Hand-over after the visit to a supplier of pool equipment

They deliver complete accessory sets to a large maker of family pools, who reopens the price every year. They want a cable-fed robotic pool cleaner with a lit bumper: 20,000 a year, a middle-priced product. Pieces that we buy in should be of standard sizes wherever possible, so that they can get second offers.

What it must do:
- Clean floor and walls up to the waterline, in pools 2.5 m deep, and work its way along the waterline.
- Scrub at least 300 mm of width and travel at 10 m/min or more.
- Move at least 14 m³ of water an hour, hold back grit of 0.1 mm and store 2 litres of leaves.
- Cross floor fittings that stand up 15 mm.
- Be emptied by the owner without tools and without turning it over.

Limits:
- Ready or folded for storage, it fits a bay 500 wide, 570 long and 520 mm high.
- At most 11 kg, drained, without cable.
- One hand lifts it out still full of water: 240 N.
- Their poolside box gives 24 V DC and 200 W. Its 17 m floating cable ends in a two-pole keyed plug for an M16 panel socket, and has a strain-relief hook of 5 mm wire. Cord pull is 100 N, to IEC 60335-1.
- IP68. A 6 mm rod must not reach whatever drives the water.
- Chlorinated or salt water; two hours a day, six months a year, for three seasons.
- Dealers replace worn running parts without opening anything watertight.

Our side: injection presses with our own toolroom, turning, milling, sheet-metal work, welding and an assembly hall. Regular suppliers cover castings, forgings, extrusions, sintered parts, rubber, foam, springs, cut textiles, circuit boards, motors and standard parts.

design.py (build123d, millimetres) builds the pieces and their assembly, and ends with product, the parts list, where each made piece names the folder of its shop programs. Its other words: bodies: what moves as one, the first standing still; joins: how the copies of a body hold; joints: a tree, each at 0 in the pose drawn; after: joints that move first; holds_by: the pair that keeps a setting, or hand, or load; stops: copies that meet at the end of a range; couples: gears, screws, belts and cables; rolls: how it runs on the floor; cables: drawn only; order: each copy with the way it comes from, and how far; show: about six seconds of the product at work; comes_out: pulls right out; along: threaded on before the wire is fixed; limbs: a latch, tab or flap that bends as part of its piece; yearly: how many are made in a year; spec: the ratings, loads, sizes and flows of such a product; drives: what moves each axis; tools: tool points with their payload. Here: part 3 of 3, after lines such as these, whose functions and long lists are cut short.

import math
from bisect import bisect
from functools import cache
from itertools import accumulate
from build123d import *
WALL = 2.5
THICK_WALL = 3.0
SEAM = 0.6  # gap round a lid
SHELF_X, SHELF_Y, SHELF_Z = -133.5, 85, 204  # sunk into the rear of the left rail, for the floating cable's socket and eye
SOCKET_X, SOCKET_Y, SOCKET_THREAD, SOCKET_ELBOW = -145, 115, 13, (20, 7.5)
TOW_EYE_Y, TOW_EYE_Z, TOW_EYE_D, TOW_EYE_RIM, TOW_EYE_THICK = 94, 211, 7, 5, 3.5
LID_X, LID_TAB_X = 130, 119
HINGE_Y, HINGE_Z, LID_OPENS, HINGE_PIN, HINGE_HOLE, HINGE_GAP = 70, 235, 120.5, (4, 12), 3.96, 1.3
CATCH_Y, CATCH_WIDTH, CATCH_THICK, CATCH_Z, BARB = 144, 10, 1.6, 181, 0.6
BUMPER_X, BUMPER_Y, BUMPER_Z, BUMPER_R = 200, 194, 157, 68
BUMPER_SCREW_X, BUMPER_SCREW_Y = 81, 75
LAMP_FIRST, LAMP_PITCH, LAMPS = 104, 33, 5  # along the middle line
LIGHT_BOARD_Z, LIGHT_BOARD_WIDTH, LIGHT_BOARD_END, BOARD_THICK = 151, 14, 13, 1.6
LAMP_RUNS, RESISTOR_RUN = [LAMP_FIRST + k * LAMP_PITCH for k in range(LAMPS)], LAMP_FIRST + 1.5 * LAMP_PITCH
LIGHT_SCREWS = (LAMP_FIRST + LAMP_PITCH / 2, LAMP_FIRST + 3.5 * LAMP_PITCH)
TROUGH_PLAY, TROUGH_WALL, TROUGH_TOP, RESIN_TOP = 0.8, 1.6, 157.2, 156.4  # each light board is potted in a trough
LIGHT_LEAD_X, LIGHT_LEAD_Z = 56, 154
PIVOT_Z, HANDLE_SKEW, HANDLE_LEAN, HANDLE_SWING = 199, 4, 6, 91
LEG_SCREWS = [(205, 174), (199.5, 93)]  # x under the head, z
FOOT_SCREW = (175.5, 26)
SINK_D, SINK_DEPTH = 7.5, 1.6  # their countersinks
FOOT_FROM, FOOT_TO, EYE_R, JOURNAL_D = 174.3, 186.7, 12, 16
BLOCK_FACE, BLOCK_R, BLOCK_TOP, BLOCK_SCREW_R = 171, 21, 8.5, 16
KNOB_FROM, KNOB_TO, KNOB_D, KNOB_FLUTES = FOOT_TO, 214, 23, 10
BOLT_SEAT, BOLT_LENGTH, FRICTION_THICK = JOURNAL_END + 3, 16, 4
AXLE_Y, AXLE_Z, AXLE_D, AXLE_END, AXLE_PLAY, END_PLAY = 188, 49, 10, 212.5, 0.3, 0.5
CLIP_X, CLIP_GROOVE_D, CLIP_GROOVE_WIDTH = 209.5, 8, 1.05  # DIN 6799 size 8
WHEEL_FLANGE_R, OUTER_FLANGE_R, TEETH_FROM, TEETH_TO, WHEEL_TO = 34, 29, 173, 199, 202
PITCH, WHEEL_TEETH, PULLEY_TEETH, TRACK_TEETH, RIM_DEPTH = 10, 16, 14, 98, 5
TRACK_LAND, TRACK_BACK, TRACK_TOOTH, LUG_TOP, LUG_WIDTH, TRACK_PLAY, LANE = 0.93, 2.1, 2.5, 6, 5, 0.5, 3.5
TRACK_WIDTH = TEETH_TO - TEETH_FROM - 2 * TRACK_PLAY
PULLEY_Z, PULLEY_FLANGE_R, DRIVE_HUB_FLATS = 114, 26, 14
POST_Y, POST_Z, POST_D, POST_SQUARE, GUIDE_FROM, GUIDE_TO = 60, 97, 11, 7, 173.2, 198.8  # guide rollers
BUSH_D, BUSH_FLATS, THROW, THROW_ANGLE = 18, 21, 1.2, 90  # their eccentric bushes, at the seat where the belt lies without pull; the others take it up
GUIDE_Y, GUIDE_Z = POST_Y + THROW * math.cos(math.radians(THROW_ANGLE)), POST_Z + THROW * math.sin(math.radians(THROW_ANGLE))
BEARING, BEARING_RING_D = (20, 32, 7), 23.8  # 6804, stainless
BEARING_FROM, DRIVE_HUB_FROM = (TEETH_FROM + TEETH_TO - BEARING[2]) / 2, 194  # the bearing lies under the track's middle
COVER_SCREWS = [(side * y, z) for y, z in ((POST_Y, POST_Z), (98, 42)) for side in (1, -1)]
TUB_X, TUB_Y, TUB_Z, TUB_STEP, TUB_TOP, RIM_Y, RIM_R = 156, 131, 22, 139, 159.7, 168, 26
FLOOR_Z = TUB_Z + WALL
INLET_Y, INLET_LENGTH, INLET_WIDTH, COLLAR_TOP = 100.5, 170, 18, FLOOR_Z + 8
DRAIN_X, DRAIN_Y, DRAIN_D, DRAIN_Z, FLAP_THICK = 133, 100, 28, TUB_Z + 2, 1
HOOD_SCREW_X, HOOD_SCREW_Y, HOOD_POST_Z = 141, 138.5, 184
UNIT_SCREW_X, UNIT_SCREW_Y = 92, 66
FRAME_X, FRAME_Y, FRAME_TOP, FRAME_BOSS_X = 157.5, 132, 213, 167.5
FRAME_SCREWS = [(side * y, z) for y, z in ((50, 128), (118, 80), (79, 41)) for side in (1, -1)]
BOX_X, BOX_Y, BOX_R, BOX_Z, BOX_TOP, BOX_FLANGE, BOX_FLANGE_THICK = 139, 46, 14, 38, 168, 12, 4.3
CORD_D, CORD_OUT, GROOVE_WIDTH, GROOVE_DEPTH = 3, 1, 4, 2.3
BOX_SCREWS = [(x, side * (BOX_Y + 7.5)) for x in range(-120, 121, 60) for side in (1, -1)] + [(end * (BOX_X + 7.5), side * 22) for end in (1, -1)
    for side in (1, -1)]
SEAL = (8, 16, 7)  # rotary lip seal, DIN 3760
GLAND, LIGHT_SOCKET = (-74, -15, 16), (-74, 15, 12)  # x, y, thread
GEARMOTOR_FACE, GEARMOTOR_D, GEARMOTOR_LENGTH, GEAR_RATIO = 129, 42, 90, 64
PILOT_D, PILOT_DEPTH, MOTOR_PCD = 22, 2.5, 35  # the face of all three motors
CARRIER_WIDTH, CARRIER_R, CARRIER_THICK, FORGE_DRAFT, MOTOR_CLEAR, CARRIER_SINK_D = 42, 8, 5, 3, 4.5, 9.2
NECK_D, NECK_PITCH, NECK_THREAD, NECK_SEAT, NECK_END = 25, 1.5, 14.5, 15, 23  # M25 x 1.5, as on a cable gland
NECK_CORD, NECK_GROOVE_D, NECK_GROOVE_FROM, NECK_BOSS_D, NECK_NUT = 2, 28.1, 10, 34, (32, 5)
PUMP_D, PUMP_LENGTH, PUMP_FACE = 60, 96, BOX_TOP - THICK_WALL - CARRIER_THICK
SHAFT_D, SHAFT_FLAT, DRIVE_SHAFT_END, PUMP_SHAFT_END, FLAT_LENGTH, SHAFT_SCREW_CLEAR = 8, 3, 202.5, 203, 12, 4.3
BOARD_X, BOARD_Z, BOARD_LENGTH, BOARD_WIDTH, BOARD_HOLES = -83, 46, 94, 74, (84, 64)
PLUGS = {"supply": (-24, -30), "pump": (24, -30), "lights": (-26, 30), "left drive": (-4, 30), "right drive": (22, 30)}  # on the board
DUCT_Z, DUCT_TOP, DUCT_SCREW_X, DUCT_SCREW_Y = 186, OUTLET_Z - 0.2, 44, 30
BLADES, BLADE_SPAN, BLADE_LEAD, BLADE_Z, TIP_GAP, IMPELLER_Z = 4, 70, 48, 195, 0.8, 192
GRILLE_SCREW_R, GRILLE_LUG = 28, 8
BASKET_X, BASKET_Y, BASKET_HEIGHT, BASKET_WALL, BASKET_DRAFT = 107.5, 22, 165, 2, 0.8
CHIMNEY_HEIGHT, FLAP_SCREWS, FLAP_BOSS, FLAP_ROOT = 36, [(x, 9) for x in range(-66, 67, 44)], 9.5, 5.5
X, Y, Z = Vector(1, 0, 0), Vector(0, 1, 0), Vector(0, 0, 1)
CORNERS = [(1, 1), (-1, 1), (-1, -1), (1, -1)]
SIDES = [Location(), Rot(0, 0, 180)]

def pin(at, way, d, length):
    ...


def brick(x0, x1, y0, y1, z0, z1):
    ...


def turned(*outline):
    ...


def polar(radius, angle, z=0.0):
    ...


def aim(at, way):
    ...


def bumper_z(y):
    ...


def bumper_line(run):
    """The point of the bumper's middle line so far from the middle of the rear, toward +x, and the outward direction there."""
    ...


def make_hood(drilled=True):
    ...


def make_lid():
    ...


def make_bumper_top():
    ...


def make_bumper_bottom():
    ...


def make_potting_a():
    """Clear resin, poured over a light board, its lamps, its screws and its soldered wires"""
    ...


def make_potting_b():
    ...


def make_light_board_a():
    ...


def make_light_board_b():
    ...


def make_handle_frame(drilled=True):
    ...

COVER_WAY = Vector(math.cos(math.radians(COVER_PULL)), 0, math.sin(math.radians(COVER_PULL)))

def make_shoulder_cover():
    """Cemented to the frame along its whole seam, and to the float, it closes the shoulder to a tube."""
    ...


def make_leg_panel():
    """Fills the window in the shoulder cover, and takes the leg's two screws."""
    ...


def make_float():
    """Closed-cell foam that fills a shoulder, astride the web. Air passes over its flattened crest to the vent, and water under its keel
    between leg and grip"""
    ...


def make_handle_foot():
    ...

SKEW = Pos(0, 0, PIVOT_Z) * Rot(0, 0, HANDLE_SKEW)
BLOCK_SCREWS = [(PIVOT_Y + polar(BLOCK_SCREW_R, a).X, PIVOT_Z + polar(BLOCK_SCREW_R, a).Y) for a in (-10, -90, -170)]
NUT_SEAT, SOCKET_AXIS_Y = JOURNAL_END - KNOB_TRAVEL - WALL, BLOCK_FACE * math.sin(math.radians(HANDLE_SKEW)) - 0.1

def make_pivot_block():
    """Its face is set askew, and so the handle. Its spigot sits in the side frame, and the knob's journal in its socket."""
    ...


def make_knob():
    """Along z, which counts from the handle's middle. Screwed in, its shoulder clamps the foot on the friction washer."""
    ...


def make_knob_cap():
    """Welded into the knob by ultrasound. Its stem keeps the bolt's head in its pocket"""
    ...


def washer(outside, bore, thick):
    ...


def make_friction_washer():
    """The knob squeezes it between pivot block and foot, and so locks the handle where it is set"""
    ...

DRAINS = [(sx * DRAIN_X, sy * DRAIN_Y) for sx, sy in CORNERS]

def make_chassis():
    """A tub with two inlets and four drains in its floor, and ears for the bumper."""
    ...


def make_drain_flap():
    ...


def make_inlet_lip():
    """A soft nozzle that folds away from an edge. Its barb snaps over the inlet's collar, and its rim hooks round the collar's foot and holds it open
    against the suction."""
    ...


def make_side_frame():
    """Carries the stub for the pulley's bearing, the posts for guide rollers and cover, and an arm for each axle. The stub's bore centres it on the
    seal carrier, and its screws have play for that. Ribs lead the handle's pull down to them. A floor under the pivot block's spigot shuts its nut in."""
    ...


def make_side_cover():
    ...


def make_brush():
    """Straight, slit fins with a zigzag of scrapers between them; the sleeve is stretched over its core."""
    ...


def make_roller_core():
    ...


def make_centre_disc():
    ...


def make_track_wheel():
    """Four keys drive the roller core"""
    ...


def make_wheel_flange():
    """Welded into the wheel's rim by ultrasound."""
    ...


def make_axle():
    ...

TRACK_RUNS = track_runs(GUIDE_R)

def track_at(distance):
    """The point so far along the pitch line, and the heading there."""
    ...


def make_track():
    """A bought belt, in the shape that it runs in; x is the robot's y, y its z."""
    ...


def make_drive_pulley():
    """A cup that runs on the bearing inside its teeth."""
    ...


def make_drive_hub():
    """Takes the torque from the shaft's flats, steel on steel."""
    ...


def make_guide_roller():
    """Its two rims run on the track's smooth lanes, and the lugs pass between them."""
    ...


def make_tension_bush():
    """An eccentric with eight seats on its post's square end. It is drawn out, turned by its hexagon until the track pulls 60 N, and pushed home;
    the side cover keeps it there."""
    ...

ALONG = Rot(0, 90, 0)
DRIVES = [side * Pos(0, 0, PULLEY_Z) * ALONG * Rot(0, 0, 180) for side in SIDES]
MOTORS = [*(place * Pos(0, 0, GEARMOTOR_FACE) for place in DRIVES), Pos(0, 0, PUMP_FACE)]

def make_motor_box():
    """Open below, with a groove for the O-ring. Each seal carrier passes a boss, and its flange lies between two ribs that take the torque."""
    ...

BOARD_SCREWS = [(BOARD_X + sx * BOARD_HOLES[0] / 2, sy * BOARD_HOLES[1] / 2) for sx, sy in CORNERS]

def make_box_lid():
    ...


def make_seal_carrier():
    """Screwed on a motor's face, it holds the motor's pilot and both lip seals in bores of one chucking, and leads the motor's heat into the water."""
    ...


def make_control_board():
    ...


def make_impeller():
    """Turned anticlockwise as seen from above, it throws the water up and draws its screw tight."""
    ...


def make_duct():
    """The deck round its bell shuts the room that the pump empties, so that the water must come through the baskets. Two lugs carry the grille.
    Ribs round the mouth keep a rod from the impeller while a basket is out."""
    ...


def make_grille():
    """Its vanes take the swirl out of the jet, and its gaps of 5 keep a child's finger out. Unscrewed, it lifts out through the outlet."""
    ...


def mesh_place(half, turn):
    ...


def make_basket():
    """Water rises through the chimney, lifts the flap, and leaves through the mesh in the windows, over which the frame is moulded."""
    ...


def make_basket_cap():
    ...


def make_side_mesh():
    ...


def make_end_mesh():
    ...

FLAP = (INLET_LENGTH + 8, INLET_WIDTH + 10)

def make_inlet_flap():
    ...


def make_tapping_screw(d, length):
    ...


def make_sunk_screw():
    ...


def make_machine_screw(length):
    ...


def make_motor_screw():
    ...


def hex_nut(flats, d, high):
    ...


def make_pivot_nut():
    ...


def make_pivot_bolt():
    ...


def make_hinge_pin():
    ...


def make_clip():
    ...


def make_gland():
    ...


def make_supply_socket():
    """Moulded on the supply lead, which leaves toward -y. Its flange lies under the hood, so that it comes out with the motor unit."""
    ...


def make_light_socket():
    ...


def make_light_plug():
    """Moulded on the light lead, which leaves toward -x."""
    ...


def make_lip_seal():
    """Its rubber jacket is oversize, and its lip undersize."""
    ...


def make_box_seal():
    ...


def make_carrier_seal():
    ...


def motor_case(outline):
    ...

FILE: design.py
def make_gearmotor():
    """Planetary gearbox, motor and Hall encoder."""
    r, end = GEARMOTOR_D / 2, -GEARMOTOR_LENGTH
    with BuildPart() as motor:
        add(motor_case([(r, 0), (r, -38), (r - 1.5, -38), (r - 1.5, end + 10), (r - 3, end + 10), (r - 3, end + 1), (r - 4, end)]))
        add(planet_carrier(0.1), mode=Mode.SUBTRACT)
    return motor.part


def planet_carrier(play=0.0):
    return pin((0, 0, -20 - play), Z, 28 + 2 * play, 4 + 2 * play)


def make_gearmotor_shaft():
    with BuildPart() as shaft:
        add([motor_shaft(DRIVE_SHAFT_END - GEARMOTOR_FACE), planet_carrier()])
    return shaft.part


def make_pump_motor():
    """End shield, magnet can and brush cap."""
    r, end = PUMP_D / 2, -PUMP_LENGTH
    with BuildPart() as motor:
        add(motor_case([(r, 0), (r, -8), (r - 0.6, -8), (r - 0.6, end + 20), (r, end + 20), (r, end + 5), (r - 2, end + 3), (13, end + 3), (12, end)]))
        add(pump_armature(0.5, 0.05), mode=Mode.SUBTRACT)
    return motor.part


def pump_armature(air=0.0, play=0.0):
    """Winding heads, stack, commutator and rear journal."""
    return turned((0, -11 + air), (10 + air, -11 + air), (17 + air, -15), (17 + air, -22 + air), (20 + air, -22 + air), (20 + air, -62 - air),
                  (17 + air, -62 - air), (17 + air, -68), (9 + air, -72 - air),
                  (9 + air, -84 - air), (SHAFT_D / 2 + play, -84 - air), (SHAFT_D / 2 + play, -92 - air), (0, -92 - air))


def make_pump_rotor():
    with BuildPart() as rotor:
        add([motor_shaft(PUMP_SHAFT_END - PUMP_FACE), pump_armature()])
    return rotor.part


def motor_shaft(length):
    with BuildPart() as shaft:
        add(turned((0, -20), (SHAFT_D / 2, -20), (SHAFT_D / 2, length - 0.5), (SHAFT_D / 2 - 0.5, length), (0, length)))
        add([*(brick(side * SHAFT_FLAT, side * 9, -9, 9, length - FLAT_LENGTH, length) for side in (1, -1)), pin((0, 0, length), -Z, 4, 10)], mode=Mode.SUBTRACT)
    return shaft.part


# ---- Places ----

HANDLE = SKEW * Rot(HANDLE_LEAN, 0, 0)
WHEEL_RUN = sum(run[4] + run[5] for run in TRACK_RUNS[:2])
WHEEL_PHASE = track_at(math.ceil(WHEEL_RUN / PITCH) * PITCH)[1] + 180
ROLLERS = [side * Pos(0, y, AXLE_Z) * ALONG for side in SIDES for y in (-AXLE_Y, AXLE_Y)]
WHEELS = [place * Rot(0, 0, way * WHEEL_PHASE) for place, way in zip(ROLLERS, (-1, 1, -1, 1))]
GUIDES = [side * Pos(0, y, GUIDE_Z) * ALONG for side in SIDES for y in (-GUIDE_Y, GUIDE_Y)]
BUSHES = [side * Pos(0, way * POST_Y, POST_Z) * ALONG * Rot(0, 0, way * (90 + THROW_ANGLE)) for side in SIDES for way in (-1, 1)]
SHAFT_ENDS = [*((place, DRIVE_SHAFT_END) for place in DRIVES), (Location(), PUMP_SHAFT_END)]
PIVOTS = [side * SKEW * ALONG for side in SIDES]
BASKETS = [side * Pos(0, -INLET_Y, FLOOR_Z) * Rot(0, 0, 180) for side in SIDES]


def on_both(places):
    return [side * place for side in SIDES for place in places]


if __name__ == "__main__":
    side_frame, side_cover, lid, bumper_top, bumper_bottom = make_side_frame(), make_side_cover(), make_lid(), make_bumper_top(), make_bumper_bottom()
    light_board_a, light_board_b, shoulder_cover, leg_panel, foam = make_light_board_a(), make_light_board_b(), make_shoulder_cover(), make_leg_panel(), make_float()
    foot, block, knob, knob_cap, friction_washer = make_handle_foot(), make_pivot_block(), make_knob(), make_knob_cap(), make_friction_washer()
    brush, core, disc, wheel, flange, axle = make_brush(), make_roller_core(), make_centre_disc(), make_track_wheel(), make_wheel_flange(), make_axle()
    track, pulley, drive_hub, guide, bush = make_track(), make_drive_pulley(), make_drive_hub(), make_guide_roller(), make_tension_bush()
    drain_flap, inlet_lip, potting_a, potting_b = make_drain_flap(), make_inlet_lip(), make_potting_a(), make_potting_b()
    carrier, carrier_seal, carrier_nut = make_seal_carrier(), make_carrier_seal(), hex_nut(NECK_NUT[0], NECK_D, NECK_NUT[1])
    basket, basket_cap, side_mesh, end_mesh, inlet_flap = make_basket(), make_basket_cap(), make_side_mesh(), make_end_mesh(), make_inlet_flap()
    gearmotor, drive_shaft, lip_seal = make_gearmotor(), make_gearmotor_shaft(), make_lip_seal()
    inner_ring, outer_ring = washer(BEARING_RING_D, BEARING[0], BEARING[2]), washer(BEARING[1], BEARING_RING_D + 0.1, BEARING[2])
    clip, hinge_pin, pivot_bolt, pivot_nut, locknut = make_clip(), make_hinge_pin(), make_pivot_bolt(), make_pivot_nut(), hex_nut(19, 16, 4)
    screw, long_screw, small_screw, short_screw = (make_tapping_screw(*size) for size in ((3.5, 13), (3.5, 16), (2.9, 9.5), (2.9, 6.5)))
    motor_screw, shaft_screw, sunk_screw = make_motor_screw(), make_machine_screw(10), make_sunk_screw()
    assembly = Compound(children=[
        make_chassis(),  # Chassis-1
        *[side * side_frame for side in SIDES],  # Side frame
        *[side * side_cover for side in SIDES],  # Side cover
        *[Pos(x, y, DRAIN_Z - FLAP_THICK) * drain_flap for x, y in DRAINS],  # Drain flap
        *[side * Pos(0, -INLET_Y, 0) * inlet_lip for side in SIDES],  # Inlet lip
        make_hood(),  # Hood-1
        *[side * lid for side in SIDES],  # Lid
        *[place * hinge_pin for place in on_both([aim((sx * (LID_TAB_X + SEAM + 6.6), -HINGE_Y, HINGE_Z), X * -sx) for sx in (1, -1)])],  # Hinge pin
        *[side * bumper_top for side in SIDES],  # Bumper top
        *[side * bumper_bottom for side in SIDES],  # Bumper bottom
        *[side * Pos(0, 0, LIGHT_BOARD_Z) * light_board_a for side in SIDES],  # Light board A
        *[side * Pos(0, 0, LIGHT_BOARD_Z) * light_board_b for side in SIDES],  # Light board B
        *[side * potting_a for side in SIDES],  # Potting A
        *[side * potting_b for side in SIDES],  # Potting B
        HANDLE * make_handle_frame(),  # Handle frame-1
        *[HANDLE * side * shoulder_cover for side in SIDES],  # Shoulder cover
        *[HANDLE * side * leg_panel for side in SIDES],  # Leg panel
        *[HANDLE * side * foam for side in SIDES],  # Float
        *[HANDLE * side * foot for side in SIDES],  # Handle foot
        *[side * block for side in SIDES],  # Pivot block
        *[place * knob for place in PIVOTS],  # Knob
        *[place * Pos(0, 0, KNOB_TO) * knob_cap for place in PIVOTS],  # Knob cap
        *[place * Pos(0, 0, (BLOCK_FACE + FOOT_FROM - FRICTION_THICK) / 2) * friction_washer for place in PIVOTS],  # Friction washer
        *[place * Pos(0, 0, BOLT_SEAT) * pivot_bolt for place in PIVOTS],  # Pivot bolt
        *[place * Pos(0, 0, NUT_SEAT) * Rot(180, 0, 0) * pivot_nut for place in PIVOTS],  # Pivot nut
        *[place * brush for place in ROLLERS],  # Brush
        *[place * core for place in WHEELS],  # Roller core
        *[place * disc for place in WHEELS],  # Centre disc
        *[place * wheel for place in WHEELS],  # Track wheel
        *[place * flange for place in WHEELS],  # Wheel flange
        *[place * axle for place in ROLLERS[:2]],  # Axle
        *[place * Pos(0, 0, CLIP_X + 0.02) * clip for place in ROLLERS],  # Axle clip
        *[side * Plane.YZ.offset(TEETH_FROM + TRACK_PLAY).location * track for side in SIDES],  # Track
        *[place * pulley for place in DRIVES],  # Drive pulley
        *[place * drive_hub for place in DRIVES],  # Drive hub
        *[place * guide for place in GUIDES],  # Guide roller
        *[place * bush for place in BUSHES],  # Tension bush
        *[place * Pos(0, 0, BEARING_FROM) * outer_ring for place in DRIVES],  # Bearing outer ring
        *[place * Pos(0, 0, BEARING_FROM) * inner_ring for place in DRIVES],  # Bearing inner ring
        make_motor_box(),  # Motor box-1
        make_box_lid(),  # Box lid-1
        Pos(0, 0, BOX_Z + GROOVE_DEPTH / 2) * make_box_seal(),  # Box seal-1
        *[place * carrier for place in MOTORS],  # Seal carrier
        *[place * Pos(0, 0, NECK_GROOVE_FROM + NECK_CORD / 2 + 0.2) * carrier_seal for place in MOTORS],  # Carrier seal
        *[place * Pos(0, 0, NECK_SEAT) * carrier_nut for place in MOTORS],  # Carrier nut
        *[place * gearmotor for place in MOTORS[:2]],  # Gearmotor
        *[place * drive_shaft for place in MOTORS[:2]],  # Gearmotor shaft
        MOTORS[2] * make_pump_motor(),  # Pump motor-1
        MOTORS[2] * make_pump_rotor(),  # Pump rotor-1
        *[place * Pos(0, 0, PILOT_DEPTH + 0.1 + k * SEAL[2]) * lip_seal for place in MOTORS for k in (1, 0)],  # Lip seal
        Pos(BOARD_X, 0, BOARD_Z) * make_control_board(),  # Control board-1
        Pos(*GLAND[:2], BOX_TOP) * make_gland(),  # Supply gland-1
        Pos(*LIGHT_SOCKET[:2], BOX_TOP) * make_light_socket(),  # Light socket-1
        Pos(*LIGHT_SOCKET[:2], BOX_TOP + 5.5) * make_light_plug(),  # Light plug-1
        Pos(SOCKET_X, SOCKET_Y, SHELF_Z - WALL) * make_supply_socket(),  # Supply socket-1
        Pos(*GLAND[:2], BOX_TOP - THICK_WALL - 4) * locknut,  # Large locknut-1
        Pos(SOCKET_X, SOCKET_Y, SHELF_Z) * Rot(0, 0, 30) * locknut,  # Large locknut-2
        Pos(*LIGHT_SOCKET[:2], BOX_TOP - THICK_WALL - 4) * hex_nut(15, 12, 4),  # Small locknut-1
        make_impeller(),  # Impeller-1
        make_duct(),  # Duct-1
        make_grille(),  # Grille-1
        *[place * basket for place in BASKETS],  # Basket
        *[place * Pos(0, 0, BASKET_HEIGHT) * basket_cap for place in BASKETS],  # Basket cap
        *[place * mesh_place(BASKET_Y, turn) * side_mesh for place in BASKETS for turn in (0, 180)],  # Side mesh
        *[place * mesh_place(BASKET_X, turn) * end_mesh for place in BASKETS for turn in (90, 270)],  # End mesh
        *[place * Pos(0, 0, CHIMNEY_HEIGHT) * inlet_flap for place in BASKETS],  # Inlet flap
        *[place * screw for place in on_both([aim((FRAME_BOSS_X + WALL, y, z), X) for y, z in FRAME_SCREWS])],  # Frame screw
        *[place * screw for place in on_both([aim((WHEEL_TO + WALL, y, z), X) for y, z in COVER_SCREWS])],  # Cover screw
        *[place * small_screw for place in on_both([aim((FRAME_X, y, z), -X) for y, z in BLOCK_SCREWS])],  # Block screw
        *[aim((sx * HOOD_SCREW_X, sy * HOOD_SCREW_Y, HOOD_POST_Z - WALL), -Z) * screw for sx, sy in CORNERS],  # Hood screw
        *[Pos(sx * BUMPER_SCREW_X, sy * BUMPER_Y, BUMPER_Z + WALL) * long_screw for sx, sy in CORNERS],  # Bumper screw
        *[aim((sx * BUMPER_X, sy * BUMPER_SCREW_Y, bumper_z(BUMPER_SCREW_Y) - WALL), -Z) * screw for sx, sy in CORNERS],  # Shell screw
        *[Pos(sx * at.X, sy * at.Y, LIGHT_BOARD_Z + BOARD_THICK) * short_screw for sx, sy in CORNERS for at, _ in map(bumper_line, LIGHT_SCREWS)],  # Light screw

        *[HANDLE * place * sunk_screw for place in on_both([aim((x - SINK_DEPTH + 0.25, 0, z), -X) for x, z in (*LEG_SCREWS, FOOT_SCREW)])],  # Handle screw
        *[aim((x, y, DRAIN_Z - FLAP_THICK), -Z) * small_screw for x, y in DRAINS],  # Flap screw
        *[place * Pos(x, y, CHIMNEY_HEIGHT + FLAP_THICK) * small_screw for place in BASKETS for x, y in FLAP_SCREWS],  # Inlet screw
        *[Pos(sx * UNIT_SCREW_X, sy * UNIT_SCREW_Y, BOX_Z) * screw for sx, sy in CORNERS],  # Unit screw
        *[aim((x, y, BOX_Z - THICK_WALL), -Z) * screw for x, y in BOX_SCREWS],  # Box screw
        *[Pos(x, y, BOARD_Z + BOARD_THICK) * small_screw for x, y in BOARD_SCREWS],  # Board screw
        *[Pos(sx * DUCT_SCREW_X, sy * DUCT_SCREW_Y, DUCT_Z + WALL) * screw for sx, sy in CORNERS],  # Duct screw
        *[Pos(side * GRILLE_SCREW_R, 0, DUCT_TOP + WALL) * small_screw for side in (1, -1)],  # Grille screw
        *[place * Pos(polar(MOTOR_PCD / 2, a, CARRIER_THICK - 0.12)) * motor_screw for place in MOTORS for a in range(45, 360, 90)],  # Motor screw
        *[place * Pos(0, 0, end + THICK_WALL) * shaft_screw for place, end in SHAFT_ENDS],  # Shaft screw
    ])


# ---- The product ----

def copies(name, *numbers):
    return [f"{name}-{n}" for n in numbers]


def first(name, count, skip=0):
    return copies(name, *range(skip + 1, skip + count + 1))


def put(names, way=None, travel=30):
    return {"put": [names] if isinstance(names, str) else names, **({"from": [round(v, 4) for v in way], "travel": travel} if way is not None else {})}


def made(material, finish, *names):
    return {name: {"folder": name.lower().replace(" ", "_"), "material": material, "finish": finish} for name in names}


def thread(male, d, pitch, start, end):
    return {"male": male, "d": d, "pitch": pitch, "from": list(start), "to": list(end)}


def face_threads():
    return [thread(False, 4, 0.7, polar(MOTOR_PCD / 2, a), polar(MOTOR_PCD / 2, a, -8)) for a in range(45, 360, 90)]


def hinge(name, at, axis, **more):
    return {"name": name, "type": "hinge", "on": "frame", "moves": name, "at": list(at), "axis": list(axis), **more}


def cable(d, finish, *points):
    return {"d": d, "finish": finish, "through": [["frame", list(at), list(way)] for at, way in points]}


def plug(name, beside=0.0):
    return (BOARD_X + PLUGS[name][0] + beside, PLUGS[name][1], BOARD_Z + 10), (0, 0, -1)


def lamp_links(out):
    """The ways of one pole in each half of the bumper: from its lead to the rear board, and on to the front one. out is the pads' distance outside the
    middle line."""
    sides = [[((sx * (BUMPER_X + out), LAMP_END_Y, LAMP_Z), UP),
              *(((sx * (BUMPER_X + out + aside), y, bumper_z(y) + up), (0, -1, bumper_z(y - 1) - bumper_z(y)))
                for aside, y, up in ((2, LAMP_END_Y - 9, 4), (10.5, BUMPER_SCREW_Y, -0.2), (5, 0, -0.2), (10.5, -BUMPER_SCREW_Y, -0.2), (2, 9 - LAMP_END_Y, 4))),
              ((sx * (BUMPER_X + out), -LAMP_END_Y, LAMP_Z), DOWN)] for sx in (1, -1)]
    feeds = [[((sx * (BUMPER_SCREW_X + 4), BUMPER_Y - 10 + out / 2, LEAD_END_Z), (sx, 0.2, 0)), ((sx * LAMP_END_X, BUMPER_Y + out, LAMP_Z), (0, 0.3, -1))]
             for sx in (1, -1)]
    return feeds + sides


def light_branch(side):
    """From the ledge through the chassis's rim into one half of the bumper."""
    return [*(((side * (LIGHT_LEAD_X - 0.9), y, LIGHT_LEAD_Z), (0, 1, 0)) for y in (RIM_Y - 3, RIM_Y + 3)),
            ((side * (LIGHT_LEAD_X + 12), BUMPER_Y - 10, LEAD_END_Z - 2), (side, 0.05, 0.2)), ((side * (BUMPER_SCREW_X + 4), BUMPER_Y - 10, LEAD_END_Z), (side, 0, 0))]


def handle_way(k, x, z):
    return (HANDLE * SIDES[k] * Pos(x, 0, z)).position - HANDLE.position


WHITE, DARK, BLACK, PALE = "#eef2f5 plastic", "#252c33 plastic", "#17191c plastic", "#dfe3e4 plastic"
GEARMOTOR = f"DC gear motor {GEARMOTOR_D} mm, 24 V 20 W, {GEAR_RATIO}:1, 48 rpm, with Hall sensors and stainless double-D shaft"
PUMP_MOTOR = "brushed DC motor 60 mm, 24 V 90 W, 2800 rpm, with two ball bearings, thermal cut-out and stainless double-D shaft"
SIDE_NAMES, OUT = ("right", "left"), (X, -X)
ROLLER_NAMES = ("right front roller", "right rear roller", "left rear roller", "left front roller")
GUIDE_NAMES = tuple(name.replace("roller", "guide") for name in ROLLER_NAMES)
LID_NAMES, BASKET_NAMES, FLAP_NAMES = ((f"front {name}", f"rear {name}") for name in ("lid", "basket", "flap"))
DOWN, UP = (0, 0, -1), (0, 0, 1)
LAMP_Z, LEAD_END_Z, LEDGE_LEAD_Z, DECK_LEAD_Z = LIGHT_BOARD_Z + BOARD_THICK + 0.8, TROUGH_TOP + 2.3, TUB_STEP + WALL + 2.5, DUCT_Z + WALL + 4
LEAD_FORK = ((-92, 144, LEDGE_LEAD_Z), (1, 0, 0))
LAMP_END_X, LAMP_END_Y = LAMP_FIRST - LIGHT_BOARD_END + 3, bumper_line(LAMP_RUNS[-1] + LIGHT_BOARD_END - 3)[0].Y

MOTOR_NAMES = [("right motor", "Gearmotor-1", "Gearmotor shaft-1"), ("left motor", "Gearmotor-2", "Gearmotor shaft-2"),
               ("pump motor", "Pump motor-1", "Pump rotor-1")]
MOTOR_UNIT = [
    put("Motor box-1"), put(["Supply gland-1", "Light socket-1"], Z), put(["Large locknut-1", "Small locknut-1"], -Z, 140),
    *(step for k, ((name, *motor), out) in enumerate(zip(MOTOR_NAMES, (X, -X, Z))) for step in (
        {"group": name, "steps": [put(f"Seal carrier-{k + 1}"), *(put(seal, -out, 25) for seal in first("Lip seal", 2, 2 * k)), put(motor, -out, 90),
                                  put(first("Motor screw", 4, 4 * k), out, 40)]},
        {"put": [f"@{name}"], "path": [list(out * (GEARMOTOR_FACE - DRIVE_SHAFT_END)), [0, 0, -130]]} if k < 2 else put(f"@{name}", -Z, 180),
        put(f"Carrier seal-{k + 1}", out, 70), put(f"Carrier nut-{k + 1}", out, 70))),
    put("Box seal-1", -Z),
    {"group": "box lid", "steps": [put("Box lid-1"), put("Control board-1", Z), put(first("Board screw", 4), Z)]},
    put("@box lid", -Z, 50), put(first("Box screw", 14), -Z),
    put("Impeller-1", Z), put("Shaft screw-3", Z)]

ORDER = [
    put("Chassis-1"), put(first("Drain flap", 4), -Z), put(first("Flap screw", 4), -Z), put(first("Inlet lip", 2), -Z),
    {"group": "motor unit", "steps": MOTOR_UNIT}, put("@motor unit", Z, 170),
    *(step for k, side in enumerate(SIDE_NAMES) for step in (
        {"group": f"{side} frame", "steps": [put(f"Pivot block-{k + 1}"), put(f"Pivot nut-{k + 1}", handle_way(k, -1, 0)),
                                             put(f"Side frame-{k + 1}", -OUT[k], 60),
                                             put(first("Block screw", 3, 3 * k), -OUT[k]),
                                             put([f"Bearing outer ring-{k + 1}", f"Bearing inner ring-{k + 1}"], OUT[k], 60)]},
        put(f"@{side} frame", OUT[k], 60), put(first("Frame screw", 6, 6 * k), OUT[k], 60))),
    put(first("Unit screw", 4), Z, 160),
    {"group": "bumper", "steps": [put("Bumper top-1"), put("Bumper top-2", -Y),
                                  *(step for k, screws in enumerate(((1, 2, 7, 8), (3, 4, 5, 6))) for step in (
                                      {"group": f"{SIDE_NAMES[k]} lights",
                                       "steps": [put(f"Bumper bottom-{k + 1}"), put([f"Light board A-{k + 1}", f"Light board B-{2 - k}"], Z),
                                                 put(copies("Light screw", *screws), Z),
                                                 {"put": [f"Potting A-{k + 1}", f"Potting B-{2 - k}"], "in_place": "poured"}]},
                                      put(f"@{SIDE_NAMES[k]} lights", -Z, 50))),
                                  put(first("Shell screw", 4), -Z)]},
    put("@bumper", Z, 130), put(first("Bumper screw", 4), Z), put("Duct-1", Z, 90), put(first("Duct screw", 4), Z, 50), put("Light plug-1", Z),
    *(step for k, name in enumerate(BASKET_NAMES) for step in (
        {"group": name, "steps": [put([*first("Side mesh", 2, 2 * k), *first("End mesh", 2, 2 * k)]), put(f"Basket-{k + 1}", -Z, 180),  # in its mould
                                  put(f"Inlet flap-{k + 1}", Z, 150),
                                  put(first("Inlet screw", 4, 4 * k), Z, 150), put(f"Basket cap-{k + 1}", Z)]},
        put(f"@{name}", Z, 220))),
    {"group": "hood", "steps": [put("Hood-1"), put(first("Lid", 2), Z, 80), put(copies("Hinge pin", 1, 4), -X, 15), put(copies("Hinge pin", 2, 3), X, 15),
                                put("Supply socket-1", -Z, 60), put("Large locknut-2", Z)]},
    put("@hood", Z, 90), put(first("Hood screw", 4), -Z, 180), put("Grille-1", Z, 50), put(first("Grille screw", 2), Z, 50),
    *(step for k, name in enumerate(ROLLER_NAMES) for step in (
        {"group": name, "steps": [put(f"Roller core-{k + 1}"), put(f"Brush-{k + 1}", -OUT[k // 2], 170), put(f"Centre disc-{k + 1}", -OUT[k // 2]),
                                  put(f"Track wheel-{k + 1}", OUT[k // 2]), put(f"Wheel flange-{k + 1}", OUT[k // 2])]},
        put(f"@{name}", Y * (-1, 1, 1, -1)[k], 110))),
    put(first("Axle", 2), X, 430), put(first("Axle clip", 4), Z, 14),
    *(step for k in range(2) for step in (
        put(f"Drive pulley-{k + 1}", OUT[k], 60), put(f"Drive hub-{k + 1}", OUT[k], 40), put(f"Shaft screw-{k + 1}", OUT[k], 40),
        put(first("Guide roller", 2, 2 * k), OUT[k], 40),
        {"put": [f"Track-{k + 1}"], "in_place": "wound"},  # slack while the guide rollers lack their bushes, it is slipped over arms and wheels
        put(first("Tension bush", 2, 2 * k), OUT[k], 40), put(f"Side cover-{k + 1}", OUT[k], 45), put(first("Cover screw", 4, 4 * k), OUT[k]))),
    {"group": "handle", "steps": [put("Handle frame-1"), *(step for k in range(2) for step in (
        put(f"Handle foot-{k + 1}", handle_way(k, 0, -1)), put(f"Float-{k + 1}", handle_way(k, 0.6, 0.8), 80),
        put(f"Shoulder cover-{k + 1}", handle_way(k, COVER_WAY.X, COVER_WAY.Z), 80), put(f"Leg panel-{k + 1}", handle_way(k, 1, 0)),
        put(first("Handle screw", 3, 3 * k), handle_way(k, -1, 0), 50)))]},
    put("@handle", Z, 90),
    *(step for k, side in enumerate(SIDE_NAMES) for step in (
        put(f"Friction washer-{k + 1}", Y, 40),
        {"group": f"{side} knob", "steps": [put(f"Knob-{k + 1}"), put(f"Pivot bolt-{k + 1}", handle_way(k, 1, 0), 60),
                                            put(f"Knob cap-{k + 1}", handle_way(k, 1, 0), 45)]},
        put(f"@{side} knob", handle_way(k, 1, 0), 40)))]

product = {
    "name": "Robotic pool cleaner with lit bumper",
    "yearly": 20000,
    "pieces": {
        **made("ABS", BLACK, "Chassis"), **made("PP-GF30", DARK, "Side frame"), **made("ASA", DARK, "Side cover"),
        **made("ASA", "#1f2f40 plastic", "Shoulder cover"),
        **made("ASA", WHITE, "Hood", "Lid", "Handle frame"), **made("ASA", PALE, "Leg panel"),
        **made("PC", "frosted light blue clear", "Bumper top"), **made("PC", "#9db2c8 plastic", "Bumper bottom"),
        **made("FR4", "white plastic", "Light board A", "Light board B"), **made("FR4", "green plastic", "Control board"),
        **made("foam", "white foam", "Float"),
        **made("acetal (POM)", PALE, "Handle foot", "Knob", "Knob cap", "Centre disc", "Track wheel", "Wheel flange", "Drive pulley", "Guide roller"),
        **made("acetal (POM)", "#3a424b plastic", "Pivot block"), **made("TPE", "#44597a plastic", "Brush"), **made("PP", PALE, "Roller core"),
        **made("stainless steel 316", "stainless steel", "Axle"),
        **made("ABS", DARK, "Tension bush"), **made("sintered stainless steel", "stainless steel", "Drive hub"), **made("TPE", "black rubber", "Inlet lip"),
        **made("rubber EPDM", "black rubber", "Drain flap", "Inlet flap", "Friction washer"),
        **made("PP-GF30", BLACK, "Motor box", "Box lid", "Impeller"),
        "Seal carrier": {"folder": "seal_carrier", "material": "brass CW617N", "finish": "brass",
                         "threads": [thread(True, NECK_D, NECK_PITCH, Z * NECK_THREAD, Z * NECK_END)]},
        **made("ABS", PALE, "Duct", "Grille", "Basket", "Basket cap"),
        **made("fabric", "white fabric", "Side mesh", "End mesh"),  # polyester mesh with openings of 70 microns; it is thinner than drawn
        "Track": {"bought": f"endless timing belt T{PITCH} x {TRACK_TEETH * PITCH}, {TRACK_WIDTH:g} wide, polyether PU with aramid cords and tread lugs",
                  "finish": "black rubber", "material": "TPU", "grams": 130},
        **{name: {"bought": "clear two-part PU potting resin", "finish": "clear", "material": "resin", "grams": 26} for name in ("Potting A", "Potting B")},
        "Gearmotor": {"bought": GEARMOTOR, "finish": "zinc steel", "material": "steel", "grams": 590, "threads": face_threads()},
        "Gearmotor shaft": {"bought": GEARMOTOR, "finish": "stainless steel", "material": "stainless steel 316", "grams": 30,
                            "threads": [thread(False, 4, 0.7, Z * (DRIVE_SHAFT_END - GEARMOTOR_FACE), Z * (DRIVE_SHAFT_END - GEARMOTOR_FACE - 10))]},
        "Pump motor": {"bought": PUMP_MOTOR, "finish": "blackened steel", "material": "steel", "grams": 700, "threads": face_threads()},
        "Pump rotor": {"bought": PUMP_MOTOR, "finish": "stainless steel", "material": "stainless steel 316", "grams": 360,
                       "threads": [thread(False, 4, 0.7, Z * (PUMP_SHAFT_END - PUMP_FACE), Z * (PUMP_SHAFT_END - PUMP_FACE - 10))]},
        "Lip seal": {"bought": "rotary shaft seal 8 x 16 x 7, FKM with stainless spring", "finish": "black rubber", "material": "rubber FKM", "grams": 2},
        "Box seal": {"bought": "O-ring 227 x 3, EPDM", "finish": "black rubber", "material": "rubber EPDM", "grams": 6},
        "Carrier seal": {"bought": f"ORING {NECK_D}x{NECK_CORD}", "finish": "black rubber", "material": "rubber EPDM"},
        "Carrier nut": {"bought": "gland locknut M25 x 1.5", "finish": "black plastic", "material": "PA6", "grams": 2.5,
                        "threads": [thread(False, NECK_D, NECK_PITCH, Z * 0, Z * NECK_NUT[1])]},
        "Supply gland": {"bought": "GLAND M16", "finish": "black plastic"},  # IP68, with its sealing ring
        "Supply socket": {"bought": "angled panel socket M16 on its lead, keyed, 2 poles, 24 V 10 A, IP68", "finish": "black plastic", "material": "PA6",
                          "grams": 14, "threads": [thread(True, 16, 1.5, Z * 0, Z * SOCKET_THREAD)]},
        "Light socket": {"bought": "panel socket M12 with sealing ring, keyed, 2 poles, 24 V 2 A, IP68", "finish": "black plastic", "material": "PA6",
                         "grams": 6,
                         "threads": [thread(True, 12, 1.5, Z * 0, Z * -8), thread(True, 12, 1, Z * 3.5, Z * 13.5)]},
        "Light plug": {"bought": "angled plug M12 on its moulded Y lead, with coupling nut, keyed, 2 poles, 24 V 2 A, IP68", "finish": "black plastic",
                       "material": "PA6", "grams": 9, "threads": [thread(False, 12, 1, Z * 0, Z * 8)]},
        "Hinge pin": {"bought": "half-length grooved pin 4 x 12, ISO 8745", "finish": "stainless steel", "material": "stainless steel 316", "grams": 1.2},
        "Large locknut": {"bought": "gland locknut M16 x 1.5", "finish": "black plastic", "material": "PA6", "grams": 1,
                          "threads": [thread(False, 16, 1.5, Z * 0, Z * 4)]},
        "Small locknut": {"bought": "gland locknut M12 x 1.5", "finish": "black plastic", "material": "PA6", "grams": 1,
                          "threads": [thread(False, 12, 1.5, Z * 0, Z * 4)]},
        "Handle screw": {"bought": "countersunk thread-forming screw 3.5 x 13", "finish": "stainless steel", "material": "stainless steel 316", "grams": 0.8,
                         "threads": [thread(True, 3.5, -1.3, Z * -1.75, Z * -13)]},
        # All fasteners and bearings are stainless, A4 or 316; the M4 screws have a locking patch
        **{name: {"bought": size, "finish": "stainless steel", "material": "stainless steel 316"} for size, names in {
            "BEARING 6804": ("Bearing outer ring", "Bearing inner ring"), "DIN6799 8": ("Axle clip",),
            f"ISO4017 M5x{BOLT_LENGTH}": ("Pivot bolt",), "ISO7040 M5": ("Pivot nut",), "ISO10642 M4x10": ("Motor screw",), "ISO7045 M4x10": ("Shaft screw",),
            "TAPPING 3.5x13": ("Frame screw", "Cover screw", "Hood screw", "Shell screw", "Box screw", "Unit screw", "Duct screw"),
            "TAPPING 3.5x16": ("Bumper screw",), "TAPPING 2.9x6.5": ("Light screw",),
            "TAPPING 2.9x9.5": ("Block screw", "Grille screw", "Flap screw", "Inlet screw", "Board screw")}.items() for name in names}},
    "bodies": {
        "frame": ["Chassis-1"],
        **{f"{side} drive": [f"{name}-{k + 1}" for name in ("Drive pulley", "Drive hub", "Gearmotor shaft", "Bearing outer ring", "Shaft screw")]
           for k, side in enumerate(SIDE_NAMES)},
        **{roller: [f"{name}-{k + 1}" for name in ("Roller core", "Brush", "Centre disc", "Track wheel", "Wheel flange")]
           for k, roller in enumerate(ROLLER_NAMES)},
        **{name: [f"Guide roller-{k + 1}"] for k, name in enumerate(GUIDE_NAMES)},
        "impeller": ["Impeller-1", "Pump rotor-1", "Shaft screw-3"],
        "handle": ["Handle frame-1", *first("Shoulder cover", 2), *first("Leg panel", 2), *first("Float", 2), *first("Handle foot", 2),
                   *first("Handle screw", 6)],
        **{name: [f"Lid-{k + 1}"] for k, name in enumerate(LID_NAMES)},
        **{name: [f"Basket-{k + 1}", f"Basket cap-{k + 1}", f"Inlet flap-{k + 1}", *first("Side mesh", 2, 2 * k), *first("End mesh", 2, 2 * k),
                  *first("Inlet screw", 4, 4 * k)]
           for k, name in enumerate(BASKET_NAMES)}},
    "joins": [
        *([f"{a}-{k}", f"{b}-{k}", how] for k in range(1, 5) for a, b, how in (
            ("Brush", "Roller core", "press"), ("Centre disc", "Roller core", "snap"), ("Track wheel", "Roller core", "snap"),
            ("Wheel flange", "Track wheel", "weld"))),
        *([f"{a}-{k}", f"{b}-{k}", how] for k in (1, 2) for a, b, how in (
            ("Bearing inner ring", "Side frame", "press"), ("Bearing outer ring", "Drive pulley", "press"), ("Knob cap", "Knob", "weld"),
            ("Leg panel", "Shoulder cover", "glue"), ("Float", "Shoulder cover", "glue"), ("Basket cap", "Basket", "snap"))),
        *([f"Basket-{(k + 1) // 2}", f"{name}-{k}", "overmould"] for name in ("Side mesh", "End mesh") for k in range(1, 5)),
        *([f"Lip seal-{k}", f"Seal carrier-{(k + 1) // 2}", "press"] for k in range(1, 7)), *([name, "Hood-1", "press"] for name in first("Hinge pin", 4)),
        *([name, "Handle frame-1", "glue"] for name in first("Float", 2) + first("Shoulder cover", 2)),
        *([name, "Chassis-1", "snap"] for name in first("Inlet lip", 2)),
        *([f"Potting {hand}-{k}", held, "glue"] for k in (1, 2) for hand, half in (("A", k), ("B", 3 - k))
          for held in (f"Light board {hand}-{k}", f"Bumper bottom-{half}"))],
    "joints": [
        *(hinge(f"{side} drive", OUT[k] * TEETH_FROM + Z * PULLEY_Z, X) for k, side in enumerate(SIDE_NAMES)),
        *(hinge(name, (place * Pos(0, 0, TEETH_FROM)).position, X) for name, place in zip(ROLLER_NAMES + GUIDE_NAMES, ROLLERS + GUIDES)),
        hinge("impeller", Z * BLADE_Z, Z),
        hinge("handle", Z * PIVOT_Z, polar(1, HANDLE_SKEW), range=[-HANDLE_SWING - HANDLE_LEAN, HANDLE_SWING - HANDLE_LEAN],
              holds_by=["Friction washer-1", "Handle foot-1"]),
        # No hand presses the catches first: their ramps push them in as the lid is pulled
        *(hinge(name, (0, way * HINGE_Y, HINGE_Z), X * way, range=[0, LID_OPENS], holds_by=[f"Lid-{k + 1}", "Hood-1"],
                after={f"{name} {side} catch": 4 for side in SIDE_NAMES})
          for k, (name, way) in enumerate(zip(LID_NAMES, (-1, 1)))),
        *({"name": name, "type": "slide", "on": "frame", "moves": name, "at": list(place.position), "axis": list(Z), "range": [0, 250], "comes_out": True,
           "holds_by": "hand", "after": {lid: LID_OPENS}}
          for name, place, lid in zip(BASKET_NAMES, BASKETS, LID_NAMES))],
    "limbs": [{"name": f"{name} {side} catch", "of": f"Lid-{k + 1}",
               "box": [[min(sx * (LID_X - 3), sx * (LID_X + 3)), -CATCH_Y - 6, CATCH_Z - 5],
                       [max(sx * (LID_X - 3), sx * (LID_X + 3)), -CATCH_Y + 6, CATCH_Z + 12]],
               "at": list((SIDES[k] * Pos(sx * (LID_X - CATCH_THICK / 2), -CATCH_Y, CATCH_Z + 12)).position), "axis": [0, sx * (1 - 2 * k), 0], "range": [0, 6]}
              for k, name in enumerate(LID_NAMES) for side, sx in zip(SIDE_NAMES, (1 - 2 * k, 2 * k - 1))]
             + [{"name": name, "of": f"Inlet flap-{k + 1}", "box": [[-FLAP[0], -FLAP[1], -1], [FLAP[0], FLAP_ROOT, FLAP_THICK + 1]],
                 "at": list((BASKETS[k] * Pos(0, FLAP_ROOT, CHIMNEY_HEIGHT + FLAP_THICK)).position), "axis": list(OUT[k]), "range": [0, 60]}
                for k, name in enumerate(FLAP_NAMES)],
    "stops": [*({"joint": "handle", "at": way * HANDLE_SWING - HANDLE_LEAN, "between": ["Handle frame-1", f"Bumper top-{k}"]} for way, k in ((1, 2), (-1, 1))),
              *({"joint": name, "at": at, "between": [f"Lid-{k + 1}", "Hood-1"]} for k, name in enumerate(LID_NAMES) for at in (0, LID_OPENS)),
              *({"joint": name, "at": 0, "between": [f"Basket-{k + 1}", "Chassis-1"]} for k, name in enumerate(BASKET_NAMES))],
    # The guide rollers run on the track's back and so turn the other way; the track itself isn't crossed
    "couples": [{"follows": name, "drive": f"{SIDE_NAMES[k // 2]} drive", "between": [f"{piece}-{k + 1}", f"Drive pulley-{k // 2 + 1}"],
                 "belt": f"Track-{k // 2 + 1}", **more}
                for names, piece, more in ((ROLLER_NAMES, "Track wheel", {}), (GUIDE_NAMES, "Guide roller", {"crossed": True}))
                for k, name in enumerate(names)],
    "drives": [*({"joint": f"{side} drive", "by": [f"Gearmotor-{k + 1}", f"Gearmotor shaft-{k + 1}"], "rated": 2.5, "peak": 3.1, "speed": 288}
                 for k, side in enumerate(SIDE_NAMES)),
               {"joint": "impeller", "by": ["Pump motor-1", "Pump rotor-1"], "rated": 0.3, "peak": 0.6, "speed": 16800}],
    "tools": [{"on": f"Basket-{k + 1}", "at": list(place.position + Z * 60), "payload_kg": 0.5} for k, place in enumerate(BASKETS)],
    "rolls": {"along": [0, -1, 0], "wheels": [[name, f"Brush-{k + 1}"] for k, name in enumerate(ROLLER_NAMES)], "driven_by": ROLLER_NAMES[0]},
    # Rails: 24 V, 8.3 A at most, from the poolside supply of 200 W, whose switch is the stop, through socket, supply lead and a 10 A fuse;
    # 5 V, 35 mA, and 3.3 V, 20 mA, from the board's regulators. Pump motor, 4.6 A: a low-side switch with a shunt, by the two pump wires. A comparator
    # chops that switch so that it draws 5 A from the rail at most; below 800 rpm the free-wheel diode makes up the 9.2 A of the peak torque.
    # Gearmotors, 1.2 A and 1.5 A at the limit: an H-bridge each, by a six-core lead that also serves the Hall encoder. With all at their limits: 8.2 A.
    # Four light boards, 20 mA each: a low-side switch and a 200 mA resettable fuse, by socket, plug and a lead that forks to the two rear boards;
    # a pair of wires runs on to each front board. The bumper floods; boards, solder joints and wire ends lie in the resin.
    # Motion sensor and leak probe are on the board. The wiring ends at the socket on the hood, without floating cable and poolside supply
    # The leads in the motor box are 80 longer than drawn, so that they are plugged in with the lid beside it, and the supply lead likewise
    "cables": [
        cable(7, "blue rubber", ((SOCKET_X, SOCKET_Y - SOCKET_ELBOW[0], SHELF_Z - WALL - SOCKET_ELBOW[1]), (0, -1, 0)),
              ((SOCKET_X + 1, 70, 197), (0.05, -1, 0.15)), ((-136, 18, 212), (0.35, -1, 0.25)), ((GLAND[0] - 28, GLAND[1] + 1, BOX_TOP + 53), (1, -0.1, 0)),
              ((*GLAND[:2], BOX_TOP + 25), DOWN), ((*GLAND[:2], BOX_TOP - 8), DOWN)),
        *(cable(2.4, colour, ((GLAND[0] + x, GLAND[1], BOX_TOP - 8), DOWN), ((GLAND[0] + x - 6, -29, 122), DOWN), plug("supply", x))
          for x, colour in ((-2, "red rubber"), (2, "black rubber"))),
        *(cable(2.4, colour, ((x, -PUMP_D / 2, PUMP_FACE - PUMP_LENGTH + 12), (-0.7, -0.5, 0.5)), ((-40 + x, -34, 78 - x), (-1, 0, 0)), plug("pump", x))
          for x, colour in ((-2, "red rubber"), (2, "black rubber"))),
        cable(4, "grey rubber", ((GEARMOTOR_LENGTH - GEARMOTOR_FACE - 5, 0, PULLEY_Z - 18), DOWN), ((-62, 15, 77), (-1, 0.7, 0)), plug("left drive")),
        cable(4, "grey rubber", ((GEARMOTOR_FACE - GEARMOTOR_LENGTH + 5, 18, PULLEY_Z), (0, 1, -0.3)), ((0, 36, 92), (-1, 0, -0.2)),
              ((-42, 32, 80), (-1, 0, -0.4)), plug("right drive")),
        *(cable(1.4, colour, ((LIGHT_SOCKET[0] + x, LIGHT_SOCKET[1], BOX_TOP - 8), DOWN), ((-80 + x, 29, 122), DOWN), plug("lights", x))
          for x, colour in ((-1.25, "grey rubber"), (1.25, "white rubber"))),
        cable(4, "black rubber", ((LIGHT_SOCKET[0] - 26, LIGHT_SOCKET[1], BOX_TOP + 25), (-1, 0, 0)), ((-120, 36, DECK_LEAD_Z), (0, 1, 0)),
              ((-120, 126, DECK_LEAD_Z), (0, 1, 0)), ((-118, 144, 174), DOWN), ((-114, 144, 160), (0.4, 0, -1)), LEAD_FORK),
        cable(4, "black rubber", LEAD_FORK, ((-LIGHT_LEAD_X - 8, 148, LIGHT_LEAD_Z - 4), (1, 0.8, 0.3)), *light_branch(-1)),
        cable(4, "black rubber", LEAD_FORK, ((LIGHT_LEAD_X - 24, 144, LEDGE_LEAD_Z + 2), (1, 0, 0.1)), *light_branch(1)),
        *(cable(1.4, colour, *way) for out, colour in ((2.1, "white rubber"), (-2.1, "grey rubber")) for way in lamp_links(out))],
    "order": ORDER,
    "show": [{"light": True, "seconds": 0.2}, {"move": {"impeller": 360, **{name: 50 for name in FLAP_NAMES}}, "seconds": 0.3},
             {"move": {"right drive": 400, "left drive": 400, "impeller": 2520, "handle": -45}, "seconds": 1.8, "steady": True},
             {"move": {"right drive": 0, "left drive": 0, "impeller": 4680, "handle": 35}, "seconds": 1.8, "steady": True},
             {"move": {"handle": 0, **{name: 0 for name in FLAP_NAMES}, **{f"{name} {side} catch": 4 for name in LID_NAMES for side in SIDE_NAMES}},
              "seconds": 0.4},
             {"move": {name: LID_OPENS for name in LID_NAMES}, "seconds": 1}, {"move": {BASKET_NAMES[0]: 140}, "seconds": 1}],
    "spec": {"grams": 9000, "size": [446, 474, 466], "volts": 24, "watts": 200, "ip": 68,
             "loads": [{"on": "Handle frame-1", "newtons": 240, "way": [0, 0, 1], "at": list((HANDLE * Pos(0, 0, 208)).position)},
                       {"on": "Hood-1", "newtons": 100, "way": [0, 0, 1], "at": [SOCKET_X, TOW_EYE_Y, TOW_EYE_Z + TOW_EYE_D / 2]}]},
}
